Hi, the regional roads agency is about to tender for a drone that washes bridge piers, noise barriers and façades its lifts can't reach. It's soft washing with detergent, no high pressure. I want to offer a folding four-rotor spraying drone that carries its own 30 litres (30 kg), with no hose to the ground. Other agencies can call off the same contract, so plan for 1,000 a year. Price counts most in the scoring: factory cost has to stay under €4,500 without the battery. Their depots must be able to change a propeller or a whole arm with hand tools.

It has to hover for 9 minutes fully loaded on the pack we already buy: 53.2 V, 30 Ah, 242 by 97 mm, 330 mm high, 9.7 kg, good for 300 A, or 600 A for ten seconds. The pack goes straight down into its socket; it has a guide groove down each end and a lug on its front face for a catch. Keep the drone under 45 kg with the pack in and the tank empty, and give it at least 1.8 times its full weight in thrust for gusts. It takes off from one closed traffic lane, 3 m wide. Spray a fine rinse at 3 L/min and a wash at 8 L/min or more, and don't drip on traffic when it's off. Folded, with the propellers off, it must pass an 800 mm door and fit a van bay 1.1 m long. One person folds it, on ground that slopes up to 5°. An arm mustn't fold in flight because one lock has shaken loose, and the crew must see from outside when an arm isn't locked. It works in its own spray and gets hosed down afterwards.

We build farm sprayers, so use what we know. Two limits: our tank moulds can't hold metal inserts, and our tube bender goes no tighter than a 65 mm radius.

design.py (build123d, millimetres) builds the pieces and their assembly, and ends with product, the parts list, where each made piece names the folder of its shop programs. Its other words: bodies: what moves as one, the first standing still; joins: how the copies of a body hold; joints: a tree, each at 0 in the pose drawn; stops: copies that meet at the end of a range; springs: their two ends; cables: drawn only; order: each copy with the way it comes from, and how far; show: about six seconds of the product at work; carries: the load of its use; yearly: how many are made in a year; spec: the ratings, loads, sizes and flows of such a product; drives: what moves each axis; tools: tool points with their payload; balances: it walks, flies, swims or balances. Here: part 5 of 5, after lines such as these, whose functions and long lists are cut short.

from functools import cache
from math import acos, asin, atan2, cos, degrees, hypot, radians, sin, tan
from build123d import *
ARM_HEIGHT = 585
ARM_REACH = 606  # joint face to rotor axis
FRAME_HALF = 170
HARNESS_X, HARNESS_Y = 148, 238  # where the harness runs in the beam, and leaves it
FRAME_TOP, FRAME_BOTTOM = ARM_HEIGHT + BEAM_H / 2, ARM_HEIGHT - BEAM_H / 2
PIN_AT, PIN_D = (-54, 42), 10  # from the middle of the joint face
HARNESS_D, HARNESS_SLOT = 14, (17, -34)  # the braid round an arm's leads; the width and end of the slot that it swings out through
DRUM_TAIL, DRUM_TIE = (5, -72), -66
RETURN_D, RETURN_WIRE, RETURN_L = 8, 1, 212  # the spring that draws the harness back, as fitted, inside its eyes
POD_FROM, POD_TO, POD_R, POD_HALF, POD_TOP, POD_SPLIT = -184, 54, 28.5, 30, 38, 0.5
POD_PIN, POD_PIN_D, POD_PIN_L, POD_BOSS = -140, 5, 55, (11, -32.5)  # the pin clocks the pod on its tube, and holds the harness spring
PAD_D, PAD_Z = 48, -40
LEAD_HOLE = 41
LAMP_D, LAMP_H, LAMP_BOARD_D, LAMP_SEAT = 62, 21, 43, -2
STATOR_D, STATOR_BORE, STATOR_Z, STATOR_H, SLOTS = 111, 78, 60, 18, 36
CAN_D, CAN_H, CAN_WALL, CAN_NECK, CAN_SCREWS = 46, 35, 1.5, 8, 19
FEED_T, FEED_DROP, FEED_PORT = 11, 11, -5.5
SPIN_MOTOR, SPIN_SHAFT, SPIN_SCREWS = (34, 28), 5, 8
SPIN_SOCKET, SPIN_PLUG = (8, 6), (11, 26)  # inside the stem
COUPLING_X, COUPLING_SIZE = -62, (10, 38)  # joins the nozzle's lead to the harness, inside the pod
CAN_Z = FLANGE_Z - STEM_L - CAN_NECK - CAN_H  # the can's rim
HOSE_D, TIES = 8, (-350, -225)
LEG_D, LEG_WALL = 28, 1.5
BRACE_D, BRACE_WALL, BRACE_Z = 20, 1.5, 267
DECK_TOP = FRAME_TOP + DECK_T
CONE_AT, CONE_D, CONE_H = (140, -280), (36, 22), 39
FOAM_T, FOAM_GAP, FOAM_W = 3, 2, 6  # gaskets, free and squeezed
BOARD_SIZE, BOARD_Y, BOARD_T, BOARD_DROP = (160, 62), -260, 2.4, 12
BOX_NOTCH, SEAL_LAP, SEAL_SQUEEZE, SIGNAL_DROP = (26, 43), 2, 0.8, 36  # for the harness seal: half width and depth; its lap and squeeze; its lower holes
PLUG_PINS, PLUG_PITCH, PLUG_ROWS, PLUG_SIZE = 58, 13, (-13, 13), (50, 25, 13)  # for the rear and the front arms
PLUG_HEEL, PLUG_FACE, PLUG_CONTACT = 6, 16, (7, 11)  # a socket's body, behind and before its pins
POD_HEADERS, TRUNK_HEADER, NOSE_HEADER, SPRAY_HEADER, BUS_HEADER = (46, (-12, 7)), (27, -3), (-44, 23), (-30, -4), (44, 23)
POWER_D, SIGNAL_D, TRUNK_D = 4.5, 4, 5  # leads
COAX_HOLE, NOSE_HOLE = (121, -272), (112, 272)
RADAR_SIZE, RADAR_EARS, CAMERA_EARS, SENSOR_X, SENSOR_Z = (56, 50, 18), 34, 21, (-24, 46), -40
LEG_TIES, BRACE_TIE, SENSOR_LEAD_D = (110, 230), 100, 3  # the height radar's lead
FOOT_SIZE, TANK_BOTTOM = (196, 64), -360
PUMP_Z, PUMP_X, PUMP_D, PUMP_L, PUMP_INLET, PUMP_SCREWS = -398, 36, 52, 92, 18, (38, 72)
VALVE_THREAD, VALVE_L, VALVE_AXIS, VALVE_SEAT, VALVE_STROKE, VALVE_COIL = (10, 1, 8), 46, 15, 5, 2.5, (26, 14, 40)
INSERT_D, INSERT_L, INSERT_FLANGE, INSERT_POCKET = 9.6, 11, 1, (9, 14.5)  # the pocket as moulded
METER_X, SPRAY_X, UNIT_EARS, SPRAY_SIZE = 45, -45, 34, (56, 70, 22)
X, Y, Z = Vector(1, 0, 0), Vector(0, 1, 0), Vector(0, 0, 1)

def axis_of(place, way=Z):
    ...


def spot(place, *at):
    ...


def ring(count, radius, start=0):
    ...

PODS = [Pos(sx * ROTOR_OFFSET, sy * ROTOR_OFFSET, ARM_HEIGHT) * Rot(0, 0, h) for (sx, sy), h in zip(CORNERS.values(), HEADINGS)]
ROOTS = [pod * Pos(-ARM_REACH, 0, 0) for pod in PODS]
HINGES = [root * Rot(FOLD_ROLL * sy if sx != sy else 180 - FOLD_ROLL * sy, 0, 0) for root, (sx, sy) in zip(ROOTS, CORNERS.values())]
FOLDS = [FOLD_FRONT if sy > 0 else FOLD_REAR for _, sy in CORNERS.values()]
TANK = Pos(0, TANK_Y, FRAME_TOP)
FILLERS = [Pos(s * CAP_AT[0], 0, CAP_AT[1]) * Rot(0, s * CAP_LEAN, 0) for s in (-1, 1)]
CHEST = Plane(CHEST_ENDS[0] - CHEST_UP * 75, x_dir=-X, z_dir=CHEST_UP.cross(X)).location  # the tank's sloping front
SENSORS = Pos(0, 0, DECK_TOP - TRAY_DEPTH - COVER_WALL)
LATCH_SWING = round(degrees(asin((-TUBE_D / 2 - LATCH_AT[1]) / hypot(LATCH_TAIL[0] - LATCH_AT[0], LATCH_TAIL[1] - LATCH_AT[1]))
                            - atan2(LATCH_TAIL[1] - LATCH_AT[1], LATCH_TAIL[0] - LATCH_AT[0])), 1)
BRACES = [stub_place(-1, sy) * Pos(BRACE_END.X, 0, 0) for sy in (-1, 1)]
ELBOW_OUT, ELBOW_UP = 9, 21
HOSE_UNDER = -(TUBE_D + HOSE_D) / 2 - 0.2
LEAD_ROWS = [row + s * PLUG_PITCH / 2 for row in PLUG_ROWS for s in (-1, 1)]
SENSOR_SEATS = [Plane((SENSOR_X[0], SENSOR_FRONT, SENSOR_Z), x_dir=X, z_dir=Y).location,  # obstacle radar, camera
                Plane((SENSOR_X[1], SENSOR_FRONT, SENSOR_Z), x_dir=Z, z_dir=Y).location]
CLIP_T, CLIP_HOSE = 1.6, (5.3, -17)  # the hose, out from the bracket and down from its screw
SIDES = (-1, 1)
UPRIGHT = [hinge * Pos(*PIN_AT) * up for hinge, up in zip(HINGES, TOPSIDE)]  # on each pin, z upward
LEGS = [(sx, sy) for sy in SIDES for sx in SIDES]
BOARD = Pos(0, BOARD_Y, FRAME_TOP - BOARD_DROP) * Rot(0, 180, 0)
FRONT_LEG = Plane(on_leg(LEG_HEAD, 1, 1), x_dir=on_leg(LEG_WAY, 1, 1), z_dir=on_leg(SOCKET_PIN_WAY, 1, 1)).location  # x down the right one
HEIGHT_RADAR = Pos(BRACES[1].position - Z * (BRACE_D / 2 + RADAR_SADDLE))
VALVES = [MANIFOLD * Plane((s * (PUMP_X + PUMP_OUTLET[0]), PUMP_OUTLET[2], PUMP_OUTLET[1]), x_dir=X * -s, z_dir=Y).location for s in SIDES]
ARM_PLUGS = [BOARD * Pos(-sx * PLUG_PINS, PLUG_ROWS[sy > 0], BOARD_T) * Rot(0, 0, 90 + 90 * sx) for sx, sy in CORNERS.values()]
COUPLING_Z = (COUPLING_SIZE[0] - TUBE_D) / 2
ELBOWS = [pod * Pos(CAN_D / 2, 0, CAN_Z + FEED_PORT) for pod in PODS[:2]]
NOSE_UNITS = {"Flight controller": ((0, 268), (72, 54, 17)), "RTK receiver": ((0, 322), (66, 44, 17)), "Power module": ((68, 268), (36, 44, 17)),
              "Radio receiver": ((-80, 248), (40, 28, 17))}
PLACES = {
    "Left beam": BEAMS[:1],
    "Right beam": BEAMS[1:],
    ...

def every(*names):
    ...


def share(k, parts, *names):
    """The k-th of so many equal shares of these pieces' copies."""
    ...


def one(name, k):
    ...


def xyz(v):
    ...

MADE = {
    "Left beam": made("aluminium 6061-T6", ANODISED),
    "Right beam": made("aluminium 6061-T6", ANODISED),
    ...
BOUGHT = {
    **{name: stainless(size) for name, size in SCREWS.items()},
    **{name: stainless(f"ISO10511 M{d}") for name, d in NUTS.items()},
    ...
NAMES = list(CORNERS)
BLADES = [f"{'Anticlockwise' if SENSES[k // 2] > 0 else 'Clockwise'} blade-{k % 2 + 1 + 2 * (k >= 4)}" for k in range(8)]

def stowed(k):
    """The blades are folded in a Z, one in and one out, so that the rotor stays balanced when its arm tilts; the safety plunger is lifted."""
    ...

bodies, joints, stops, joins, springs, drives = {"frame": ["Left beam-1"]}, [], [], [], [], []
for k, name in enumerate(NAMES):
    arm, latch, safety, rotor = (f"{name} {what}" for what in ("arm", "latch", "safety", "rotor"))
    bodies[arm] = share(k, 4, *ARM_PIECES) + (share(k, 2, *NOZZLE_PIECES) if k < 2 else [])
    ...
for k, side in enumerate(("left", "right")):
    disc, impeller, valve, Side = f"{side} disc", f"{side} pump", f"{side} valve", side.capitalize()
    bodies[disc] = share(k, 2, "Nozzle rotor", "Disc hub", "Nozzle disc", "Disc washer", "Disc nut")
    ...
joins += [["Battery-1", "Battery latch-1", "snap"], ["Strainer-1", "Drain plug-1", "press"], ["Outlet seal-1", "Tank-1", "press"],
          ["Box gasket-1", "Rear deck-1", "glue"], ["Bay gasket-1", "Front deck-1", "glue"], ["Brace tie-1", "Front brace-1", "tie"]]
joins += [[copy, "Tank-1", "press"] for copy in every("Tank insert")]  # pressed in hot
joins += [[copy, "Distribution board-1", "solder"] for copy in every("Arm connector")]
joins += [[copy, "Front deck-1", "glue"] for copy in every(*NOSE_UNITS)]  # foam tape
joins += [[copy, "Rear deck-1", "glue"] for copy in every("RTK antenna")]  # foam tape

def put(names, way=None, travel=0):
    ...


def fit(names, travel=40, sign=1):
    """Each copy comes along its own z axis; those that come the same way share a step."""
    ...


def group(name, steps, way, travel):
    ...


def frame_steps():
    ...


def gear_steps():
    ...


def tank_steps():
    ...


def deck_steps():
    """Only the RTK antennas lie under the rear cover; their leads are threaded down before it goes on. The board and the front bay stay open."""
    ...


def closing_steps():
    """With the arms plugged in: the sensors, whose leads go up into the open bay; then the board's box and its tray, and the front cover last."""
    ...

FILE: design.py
def nozzle_steps(k):
    """On the loose shell. The motor's lead is threaded up through stem, adapter and grommet, and is then crimped into its half of the coupling."""
    def of(*names):
        return share(k, 2, *names)
    head = [put(of("Feed piece")), put(of("Nozzle motor", "Nozzle rotor"), Z, 40), *fit(of("Feed screw"), 18), put(of("Nozzle can"), Z, 40),
            *fit(of("Can screw"), 42), put(of("Hose elbow"), axis_of(PODS[k], X), 10), put(of("Nozzle plug"), Z, 16)]
    adapter = [put(of("Nozzle adapter")), *fit(of("Lead sleeve"), 14)]
    stem = [put(of("Nozzle flange")), put(of("Nozzle stem"), -Z, 14)]
    return [*group(f"{NAMES[k]} adapter", adapter, -Z, 10), *group(f"{NAMES[k]} stem", stem, -Z, 10), *fit(of("Flange screw"), 38),
            *group(f"{NAMES[k]} nozzle", head, -Z, 28), *fit(of("Neck screw"), 10), put(of("Lead coupling"), Z, 26)]


def arm_steps(k):
    """The harness goes into the tube from the root with its spring, pod end first, and is plugged in before the saddle and the controller's cover go on.
    Its root end is tied to the guide, and its plugs are fed through block and beam to the open board as the arm is hung."""
    out, side = axis_of(HINGES[k], X), axis_of(HINGES[k], -Y)

    def of(*names):
        return share(k, 4, *names)

    def bearing(n):
        return [of("Bearing outer ring")[n], of("Bearing inner ring")[n]]
    bell = [put(of("Bell cap")), put(of("Motor shaft"), Z, 60), *group(f"{NAMES[k]} yoke", [put(of("Yoke ring")), put(of("Magnet ring"), -Z, 30)], -Z, 50)]
    motor = [put(of("Motor base")), put(bearing(0), -Z, 12), put(bearing(1), Z, 12), put(of("Stator"), Z, 30), put(of("Bearing spring"), Z, 5),
             *group(f"{NAMES[k]} bell", bell, Z, 50),
             put(of("Shaft washer"), -Z, 5), *fit(of("Shaft screw"), 14)]
    shell = [put(of("Pod shell")), put(of("Lead grommet"), -Z, 12), *(nozzle_steps(k) if k < 2 else [])]
    arm = [put(of("Arm tube")), put(of("Tube liner"), -out, 70), put(of("Arm sleeve"), -out, 70), *fit(of("Sleeve screw"), 12),
           put(of("Harness spring"), -out, 480), *fit(of("Joint seal"), 10), *group(f"{NAMES[k]} shell", shell, -Z, 30), put(of("Pod pin"), -Z, 58),
           put(of("Pod saddle"), Z, 30), *fit(of("Clamp screw"), 28), *group(f"{NAMES[k]} motor", motor, Z, 20), *fit(of("Motor screw"), 62),
           *group(f"{NAMES[k]} controller", [put(of("Controller cover")), put(of("Speed controller"), -Z, 20)], Z, 20), *fit(of("Controller screw"), 12),
           *group(f"{NAMES[k]} lamp", [put(of("Lamp lens")), put(of("Lamp board"), -out, 10)], out, 12), *fit(of("Lamp screw"), 10)]
    guide = [put(of("Harness guide")), {"put": of("Harness tie"), "in_place": "tied"}]
    pin = [put(of("Hinge pin")), *fit(of("Disc spring"), 72, -1)]
    return [*group(f"{NAMES[k]} guide", guide, out, 80), *group(f"{NAMES[k]} arm", arm, out, 80), *group(f"{NAMES[k]} pin", pin, axis_of(UPRIGHT[k]), 78),
            *fit(of("Pin washer"), 5), *fit(of("Pin screw"), 14), put(of("Latch spring"), side, 15), put(of("Latch lever"), side, 35), *fit(of("Latch pin"), 28),
            *fit(of("Safety body", "Safety plunger"), 14), put(of("Arm plug"), axis_of(ARM_PLUGS[k], X), 13)]


def disc_steps(k):
    def of(*names):
        return share(k, 2, *names)
    return [{"put": of("Hose tie"), "in_place": "tied"}, *group(f"disc {k + 1}", [put(of("Disc hub")), put(of("Nozzle disc"), -Z, 14)], -Z, 22),
            *fit(of("Disc washer"), 12), *fit(of("Disc nut"), 12)]


def propeller_steps(k):
    def of(*names):
        return share(k, 4, *names)
    blades = [step for j in (2 * k, 2 * k + 1) for step in group(f"blade {j + 1}", [put(one("Root sleeve", j)), put(BLADES[j], Z, 14)], Z, 16)]
    steps = [put(of("Propeller hub")), put(of("Pivot bush"), Z, 10), put(of("Friction washer")[0::2], Z, 16), *blades, put(of("Friction washer")[1::2], Z, 5),
             put(of("Blade spring"), Z, 5), put(of("Propeller strap"), Z, 10), *fit(of("Blade bolt"), 32)]
    return [*group(f"{NAMES[k]} propeller", steps, Z, 10), *fit(of("Hub screw"), 40)]


def cap_steps(k):
    cap = [put(one("Filler cap", k)), *fit([one("Cap seal", k)], 22, -1), *fit([one("Vent valve", k)], 12)]
    return group(f"cap {k + 1}", cap, axis_of(FILLERS[k]), 25)


order = [*frame_steps(), *deck_steps(), *gear_steps(), *tank_steps(), *[step for k in range(4) for step in arm_steps(k)], *closing_steps(), *disc_steps(0),
         *disc_steps(1), *[step for k in range(4) for step in propeller_steps(k)], *cap_steps(0), *cap_steps(1), put(every("Battery", "Battery handle"), Z, 300)]


# ---------------------------------------------------------------- harness and hoses, inside
def lead(d, finish, *runs, bend=5):
    """A cable round the corners of its runs (body, place, corners), with bends of so many diameters where there is room."""
    corners = [(body, spot(place, *at)) for body, place, points in runs for at in points]
    spans = [b - a for (_, a), (_, b) in zip(corners, corners[1:])]
    room = [span.length / (1 if k in (0, len(spans) - 1) else 2) for k, span in enumerate(spans)]
    through = [(*corners[0], spans[0].normalized())]
    for k, (body, at) in enumerate(corners[1:-1]):
        a, b = spans[k].normalized(), spans[k + 1].normalized()
        half = radians(a.get_angle(b)) / 2
        back = min(bend * d * tan(half), room[k], room[k + 1])
        crown = [(body, at + (b - a).normalized() * back * tan(half / 2), (a + b).normalized())] if half > 0.4 else []
        through += [(body, at - a * back, a), *crown, (body, at + b * back, b)]
    through.append((*corners[-1], spans[-1].normalized()))
    kept = [point for point, following in zip(through, through[1:]) if (following[1] - point[1]).length > 1] + through[-1:]
    return {"d": d, "finish": finish, "through": [[body, xyz(at), xyz(way)] for body, at, way in kept]}


def framed(s, *corners):
    """A run in the frame, given for the right side, with heights from the arms' axes."""
    return "frame", Pos(0, 0, ARM_HEIGHT), [(s * x, y, z) for x, y, z in corners]


BRAID_SPAN, COIL_SPAN, COIL_STEPS = (DRUM_TAIL[1] - 2, 215), (220, 450), 24  # from the joint face
STRAND_R, COIL_R, COIL_END, CORD_D = 3.4, 21.5, 11, 1.5  # in the braid, in the spiral, and beside the pod's pin


def over_the_guide(k, start, at, *onward):
    """Straight through the open joint. Folded, it lies on the guide at PIN_AT[1] from the pin, which draws 98 mm out of the tube."""
    return ("frame", ROOTS[k], [(start, *at), (PIN_AT[0] - 8, *at)]), (f"{NAMES[k]} arm", ROOTS[k], [(PIN_AT[0] + 8, *at), *onward])


def down_the_arm(k, phase):
    """One strand of an arm's harness. Its far half is a loose spiral round the spring, with 250 mm more lead than its span."""
    coil = []
    for n in range(COIL_STEPS + 1):
        swell, core = sin(radians(90 * min(n / 5, 1, (COIL_STEPS - n) / 5))) ** 2, STRAND_R if n < COIL_STEPS / 2 else COIL_END
        turn = 60 * min(max(n - 1, 0), COIL_STEPS - 1) * COIL_STEPS / (COIL_STEPS - 1)
        coil.append((COIL_SPAN[0] + (COIL_SPAN[1] - COIL_SPAN[0]) * n / COIL_STEPS, *ring(1, core + (COIL_R - core) * swell, phase + turn)[0]))
    return over_the_guide(k, -85, ring(1, STRAND_R, phase)[0], *coil, (ARM_REACH + POD_PIN + 16, *coil[-1][1:]))


def through_seal(at, row):
    """From an upright plug of the distribution board, under the arms' plugs and out through a lower hole of the harness seal; for framed."""
    x, y, z = spot(BOARD, *at, BOARD_T + 10) - Z * ARM_HEIGHT
    low, lane = FRAME_TOP - ARM_HEIGHT - FOAM_GAP - SIGNAL_DROP, BOARD_Y + LEAD_ROWS[row]
    dip = low - 7 * (row % 2) - 2
    return [(abs(x), y, z), (abs(x), y, dip), (82, lane, dip), (98, lane, low)]


def in_beam(lane, *along):
    return [(HARNESS_X + lane[0], y, lane[1]) for y in along]


def arm_leads(k):
    (sx, sy), arm, pod = LEGS[k], f"{NAMES[k]} arm", PODS[k]
    eye = spot(ROOTS[k].inverse() * PLACES["Harness spring"][k], -RETURN_WIRE, 0, 0)
    found = [lead(HARNESS_D, SHEATH, *over_the_guide(k, BRAID_SPAN[0], (0, 0), (BRAID_SPAN[1], 0, 0))),
             lead(CORD_D, SHEATH, (arm, ROOTS[k], [(BRAID_SPAN[1] - 10, 0, 0), eye]))]  # an aramid cord from the braid's end to the spring takes the pull
    for n, (d, finish) in enumerate(((POWER_D, RED), (POWER_D, SHEATH), (SIGNAL_D, SHEATH))):
        if n < 2:
            x, y, z = spot(PLACES["Arm connector"][k], PLUG_SIZE[0] - PLUG_HEEL, PLUG_PITCH * (n - 0.5), PLUG_SIZE[2] / 2) - Z * ARM_HEIGHT
            start, slot = [(abs(x), y, z)], n if sx < 0 else 1 - n  # the slots count from the tail
        else:
            start, slot = through_seal((POD_HEADERS[0], POD_HEADERS[1][sy > 0]), 2 * (sy > 0)), n
        _, y, z = start[-1]
        if sy > 0:
            way = in_beam(((-1, -6.5, -1.5)[slot], z), y, HARNESS_Y - (30, 22, 26)[slot])
        else:
            way = [((136, 130, 138)[slot], y, z), (FRAME_HALF - 7, (-8, 1, -8)[slot] - HARNESS_Y, z / 2)]
        phase, abreast = 90 + sx * (45, -45, 135)[slot], sx * (-6, 6, 0)[slot]
        rise = ring(1, COIL_END, phase)[0][1]
        found.append(lead(d, finish, framed(sx, *start, *way), *down_the_arm(k, phase), (arm, pod, [(-85, abreast, rise), (-85, abreast, 41)]), bend=4.5))
    for s in (-1, 0, 1):
        found.append(lead(4, SHEATH, (arm, pod, [(-82, 4.5 * s, 43), (-48.5, 6 * s, 42), (-48.5, 6.4 * s, STATOR_Z - 4.5)]), bend=3.5))
    found.append(lead(2.5, SHEATH, (arm, pod, [(-82, 9.5, 42), (-77, 9, 34), (-77, 0, 10), (0, 0, 10), (25, 0, 0), (POD_TO + LAMP_SEAT - 1.6, 0, 0)])))
    return found


def spray_leads(k):
    """The leads to pump, valve and nozzle, and the two hoses of one side."""
    s, arm, pod, chest = SIDES[k], f"{NAMES[k]} arm", PODS[k], TANK * CHEST * Pos(0, 0, INSERT_FLANGE + 12)
    x, top, port = SPRAY_X - 10 * s, SPRAY_SIZE[1] / 2, METER_X - 12 * s
    pump = lead(5, SHEATH, ("frame", chest, [(x, -top, 0), (x, -top - 40, 0), (-s * 92, -150, 0)]),
                ("frame", TANK, [(s * 108, 60, PUMP_Z + 62), (s * (PUMP_X + PUMP_L - 16), 0, PUMP_Z + 46),
                                 (s * (PUMP_X + PUMP_L - 16), 0, PUMP_Z + PUMP_D / 2 - 3)]))
    x, lane = SPRAY_X - 8 * s - 12, (9, 0)
    nozzle = lead(SIGNAL_D, SHEATH, ("frame", chest, [(x, top, 0), (x, top + 45, 0)]), framed(1, (-x, 210, 0)),
                  framed(s, *in_beam(lane, 210, 12 - HARNESS_Y)), *down_the_arm(k, 90 - s * 135),
                  (arm, pod, [(-100, s * 7.8, -10), (COUPLING_X - 14, 0, COUPLING_Z), (COUPLING_X, 0, COUPLING_Z)]), bend=3.4)
    tail = lead(SIGNAL_D, SHEATH, (arm, pod, [(COUPLING_X + COUPLING_SIZE[1], 0, COUPLING_Z), (-10, 0, COUPLING_Z), (12, 0, -8), (LEAD_HOLE, 0, -8),
                                              (LEAD_HOLE, 0, PAD_Z - 10), (0, 0, PAD_Z - 10), (0, 0, CAN_Z + 2 + SPIN_MOTOR[1] + SPIN_PLUG[1])]), bend=3.4)
    x, coil = SPRAY_X - 2.5 * s, spot(TANK.inverse() * VALVES[k], VALVE_COIL[2] - 10, 0, VALVE_AXIS) + Z * (VALVE_COIL[0] / 2)
    valve = lead(3, SHEATH, ("frame", chest, [(x, -top, 0), (x, -top - 50, -6)]), ("frame", TANK, [(coil.X, 66, -300), coil + Z * 24, coil]))
    outlet = spot(TANK.inverse() * VALVES[k], 0, 0, VALVE_L)
    riser = lead(HOSE_D, HOSE, ("frame", TANK, [outlet, outlet + Y * 36, (s * 40, 96, -280)]), ("frame", chest, [(port, -80, 0), (port, -34, 0)]))
    body, under = HOSE_SAGS[k]
    x, _, z = spot(PLACES["Hose clip"][-1], CLIP_HOSE[0], 0, CLIP_HOSE[1]) - Z * ARM_HEIGHT
    hose = lead(HOSE_D, HOSE, ("frame", chest, [(port, 34, 0), (port, 62, 0)]),
                framed(s, *[(20, 228, -82)] * k, (x, 230, z), *[(x, y, z) for y in (136, -60, -120)], *body),
                (arm, pod, [*under, (CAN_D / 2 + ELBOW_OUT, 0, CAN_Z + 50), (CAN_D / 2 + ELBOW_OUT, 0, CAN_Z + FEED_PORT + ELBOW_UP)]), bend=30)
    return [pump, valve, nozzle, tail, riser, hose]


def on_nose(name, x, y, z=8.5):
    """A socket of a unit on the front deck, for framed."""
    (cx, cy), _ = NOSE_UNITS[name]
    return cx + x, cy + y, DECK_TOP - ARM_HEIGHT + z


def body_leads():
    (hx, hy), deck, chest = NOSE_HOLE, DECK_TOP - ARM_HEIGHT, TANK * CHEST * Pos(0, 0, INSERT_FLANGE + 12)
    found = []
    for s, to_nose, to_tank, end in ((-1, (TRUNK_HEADER, 1), (BUS_HEADER, 3), on_nose("Flight controller", 32, 6, 9.2)),
                                     (1, (NOSE_HEADER, 3), (SPRAY_HEADER, 1), on_nose("Power module", 14, 6, 9.2))):
        nose, tank = through_seal(*to_nose), through_seal(*to_tank)
        lanes = [({1: 4, 3: -7}[row], nose[-1][2]) for _, row in (to_nose, to_tank)]
        found.append(lead(TRUNK_D, SHEATH, framed(s, *nose, *in_beam(lanes[0], nose[-1][1], 170), (HARNESS_X - 4, 215, -15), (hx + 5, hy - 16, -14), (hx + 5, hy - 2, 8),
                                                  (hx + 5, hy - 2, end[2] + 3), end), bend=3.4))
        x, top = SPRAY_X + 11 - 7 * s, SPRAY_SIZE[1] / 2
        found.append(lead(TRUNK_D, SHEATH, framed(s, *tank, *in_beam(lanes[1], tank[-1][1], 120), *in_beam((lanes[1][0], -2), 160, 203)), framed(1, (-x, 203, -8)),
                          ("frame", chest, [(x, top + 40, 0), (x, top, 0)]), bend=3.4))
        cx, cy = COAX_HOLE
        found.append(lead(3, SHEATH, framed(s, (CONE_AT[0] - 8.2, CONE_AT[1] + 3.5, deck + 11), (cx, cy, deck + 11), (cx, cy, 17), *in_beam((2, 17), -205, 225),
                                            (hx + 4, hy + 5, 17), (hx - 1, hy + 6, deck + 8.5), (hx - 20, hy + 38, deck + 8.5), on_nose("RTK receiver", 62, 6),
                                            on_nose("RTK receiver", 29, 6)), bend=3.3))
        x, y, z = spot(PLACES["Radio antenna"][s > 0], 0, 0, 9) - Z * ARM_HEIGHT
        found.append(lead(2, SHEATH, framed(1, (x, y, z), (x, y, -2 + 2 * s), (6 - hx, hy - 4 + 1.5 * s, -2 + 2 * s), (6 - hx, hy - 4 + 1.5 * s, deck + 8.5),
                                            on_nose("Radio receiver", -30 - 2 * s, -6 * s), on_nose("Radio receiver", -16, -6 * s))))
    found.append(lead(3, SHEATH, ("frame", chest, [(SPRAY_X + SPRAY_SIZE[0] / 2, 14, 0), (METER_X - 26, 14, 0)])))
    found.append(lead(3, SHEATH, framed(1, on_nose("Power module", -14, 6), on_nose("Flight controller", 32, 6))))
    found.append(lead(3, SHEATH, framed(1, on_nose("Radio receiver", 16, 6), on_nose("Radio receiver", 26, 6), on_nose("Flight controller", -42, -6),
                                        on_nose("Flight controller", -32, -6))))
    found.append(lead(3, SHEATH, framed(1, *[on_nose("Flight controller", 0, y, z) for y, z in ((18, 17), (18, 27), (38, 27), (38, 17))])))
    under = [-(tube + SENSOR_LEAD_D) / 2 - 0.2 for tube in (BRACE_D, LEG_D)]
    up_the_leg = [spot(HEIGHT_RADAR, RADAR_SIZE[0] / 2, -16, -9), spot(HEIGHT_RADAR, 52, -16, -9),
                  *[BRACES[1].position + Vector(x, 0, under[0]) for x in (76, 116)], BRACES[1].position + Vector(132, -20, under[0]),
                  *[spot(FRONT_LEG, *at) for at in ((262, 0, -44), (246, 0, under[1]), (85, 0, under[1]), (55, 0, -32))]]
    sensors = [(1, up_the_leg, 0), *[(s, [at := spot(SENSORS * seat, *side), Vector(s * 98, at.Y, at.Z)], 1) for s, seat, side in (
        (-1, SENSOR_SEATS[0], (-28, 16, 9)), (1, SENSOR_SEATS[1], (0, 15, 12)))]]
    for s, start, n in sensors:
        row = hy - 6 + 9 * n
        found.append(lead(SENSOR_LEAD_D, SHEATH, ("frame", Pos(), start),
                          framed(s, (hx - 2, row + 6, -42), (hx - 4, row, 0), (hx - 4, row, deck + 6), (hx - 22, row, deck + 27),
                                 on_nose("Flight controller", 24, row - 268, 27), on_nose("Flight controller", 24, row - 268, 17))))
    return found


RED, SHEATH, HOSE = "#b3221c plastic", "black rubber", "#d5d9da plastic"
HOSE_SAGS = [  # from the frame to the arm, and along the arm through its tie
    ([(190, -215, -48)], [(-540, 0, -40), (TIES[0] - 40, 0, HOSE_UNDER), (TIES[0] + 14, 0, HOSE_UNDER), (-180, 0, -66), (-90, -12, -82), (-5, -42, -86),
                          (56, -20, -88)]),
    ([(190, -175, -84), (228, -212, -142)], [(-590, 55, -136), (-485, 45, -100), (-352, 30, -36), (TIES[1] - 36, 0, HOSE_UNDER), (TIES[1] + 16, 0, HOSE_UNDER),
                                             (-165, 4, -42), (-20, 44, -46), (50, 24, -76)])]

# Rails
#   53.2 V, 300 A (600 A for 10 s): battery, with its switch and protection, through the blade socket to the distribution board. A full hover takes 178 A;
#   the flight controller reads the pack's current over CAN, and holds it to these two figures.
#   53.2 V to each speed controller, 43 A in hover and, for seconds, 118 A at the 3500 rpm cap or 140 A at 3700 rpm: a keyed plug and two 10 AWG wires.
#   Three phase leads go on to the stator, which has no encoder or brake. The leads plug into the controller, whose sockets aren't drawn
#   53.2 V, 20 A DC fuse in clips: spray board, 14 A on a low pack. It makes 24 V, 8 A for each pump and nozzle motor, 0.35 A for each valve, and 5 V for
#   the flow meter. It opens a valve 3 s before it starts the pump, and shuts it when the pump stops or the supply fails.
#   53.2 V, 3 A DC fuse: power module. It makes 5 V, 3 A for the flight controller, and 12 V, 5 A that this passes to RTK, radio, radars and camera.
#   53.2 V, 1 A DC fuse: the lamps' own 12 V, 0.5 A converter on the distribution board, with a resettable fuse for each arm.
# Signals
#   The trunk takes four PWM lines, CAN and the pack's voltage between flight controller and distribution board; a five-core lead goes on to each pod,
#   whose controller passes the lamp's 12 V on, and a CAN lead to the spray board. Each radar and the camera has a lead to the flight controller, and each
#   antenna a coaxial one to its receiver. A nozzle's strand of the harness has a keyed plug at the spray board, and half of the coupling in the pod.
# Stop: the radio's motor cut, the controllers' signal time-out, and the battery's switch.
cables = [*[cable for k in range(4) for cable in arm_leads(k)], *spray_leads(0), *spray_leads(1), *body_leads()]

STOWED = {joint: value for k in range(4) for joint, value in stowed(k).items()}
SPIN = {**{f"{name} rotor": 1800 for name in NAMES}, **{f"{side} {what}": 2880 for side in ("left", "right") for what in ("disc", "pump")}}
# Both front arms folded and both rear arms out is the worst case, and stands to a slope of 10 degrees; finishing one side first keeps 17.
FOLDING = [{f"{NAMES[k]} arm": FOLDS[k] for k in together} for together in ((2,), (0, 3), (1,))]
PRESSED = {f"{name} latch": LATCH_SWING for name in NAMES}
show = [{"move": STOWED, "seconds": 0.7}, {"move": PRESSED, "seconds": 0.2}, *[{"move": move, "seconds": 0.7} for move in FOLDING],
        *[{"move": dict.fromkeys(move, 0), "seconds": 0.5} for move in (*FOLDING[::-1], PRESSED, STOWED)],
        {"light": True, "seconds": 0.2}, {"move": {f"{side} valve": VALVE_STROKE for side in ("left", "right")}, "seconds": 0.1},
        {"move": SPIN, "seconds": 3, "steady": True}]

product = {
    "name": "Cleaning quadcopter",
    "yearly": 1000,
    "pieces": {**{name: {"folder": name.lower().replace(" ", "_"), **piece} for name, piece in MADE.items()}, **BOUGHT},
    "bodies": bodies,
    "joins": joins,
    "joints": joints,
    "stops": stops,
    "springs": springs,
    "drives": drives,
    "tools": [{"on": "Tank-1", "at": xyz(spot(TANK, 0, -20, -90)), "payload_kg": 30}],
    "balances": True,
    "cables": cables,
    "order": order,
    "show": show,
    "carries": [{"on": ["Tank-1"], "newtons": 300}],
    "spec": {
        "grams": 40000,
        "volts": 53.2, "watts": 9500, "run_hours": 0.15,
        "loads": [{"on": one("Propeller hub", k), "newtons": 370, "way": [0, 0, 1]} for k in (1, 2)],  # a rotor's peak thrust
        "flows": [*[{"of": "water", "bar": 2, "bore": 5, "in": xyz(spot(TANK, 0, 0, TANK_BOTTOM + 50)),
                     "out": xyz(spot(valve, 0, 0, VALVE_L - 2)), "open": {f"{side} valve": VALVE_STROKE}, "shut": {f"{side} valve": 0}}
                    for side, valve in zip(("left", "right"), VALVES)],
                  *[{"of": "water", "bar": 1, "bore": 3, "in": xyz(spot(elbow, ELBOW_OUT, 0, ELBOW_UP - 2)),
                     "out": xyz(spot(pod, FEED_DROP, 0, CAN_Z - FEED_T + 1))} for elbow, pod in zip(ELBOWS, PODS)]],
    },
}
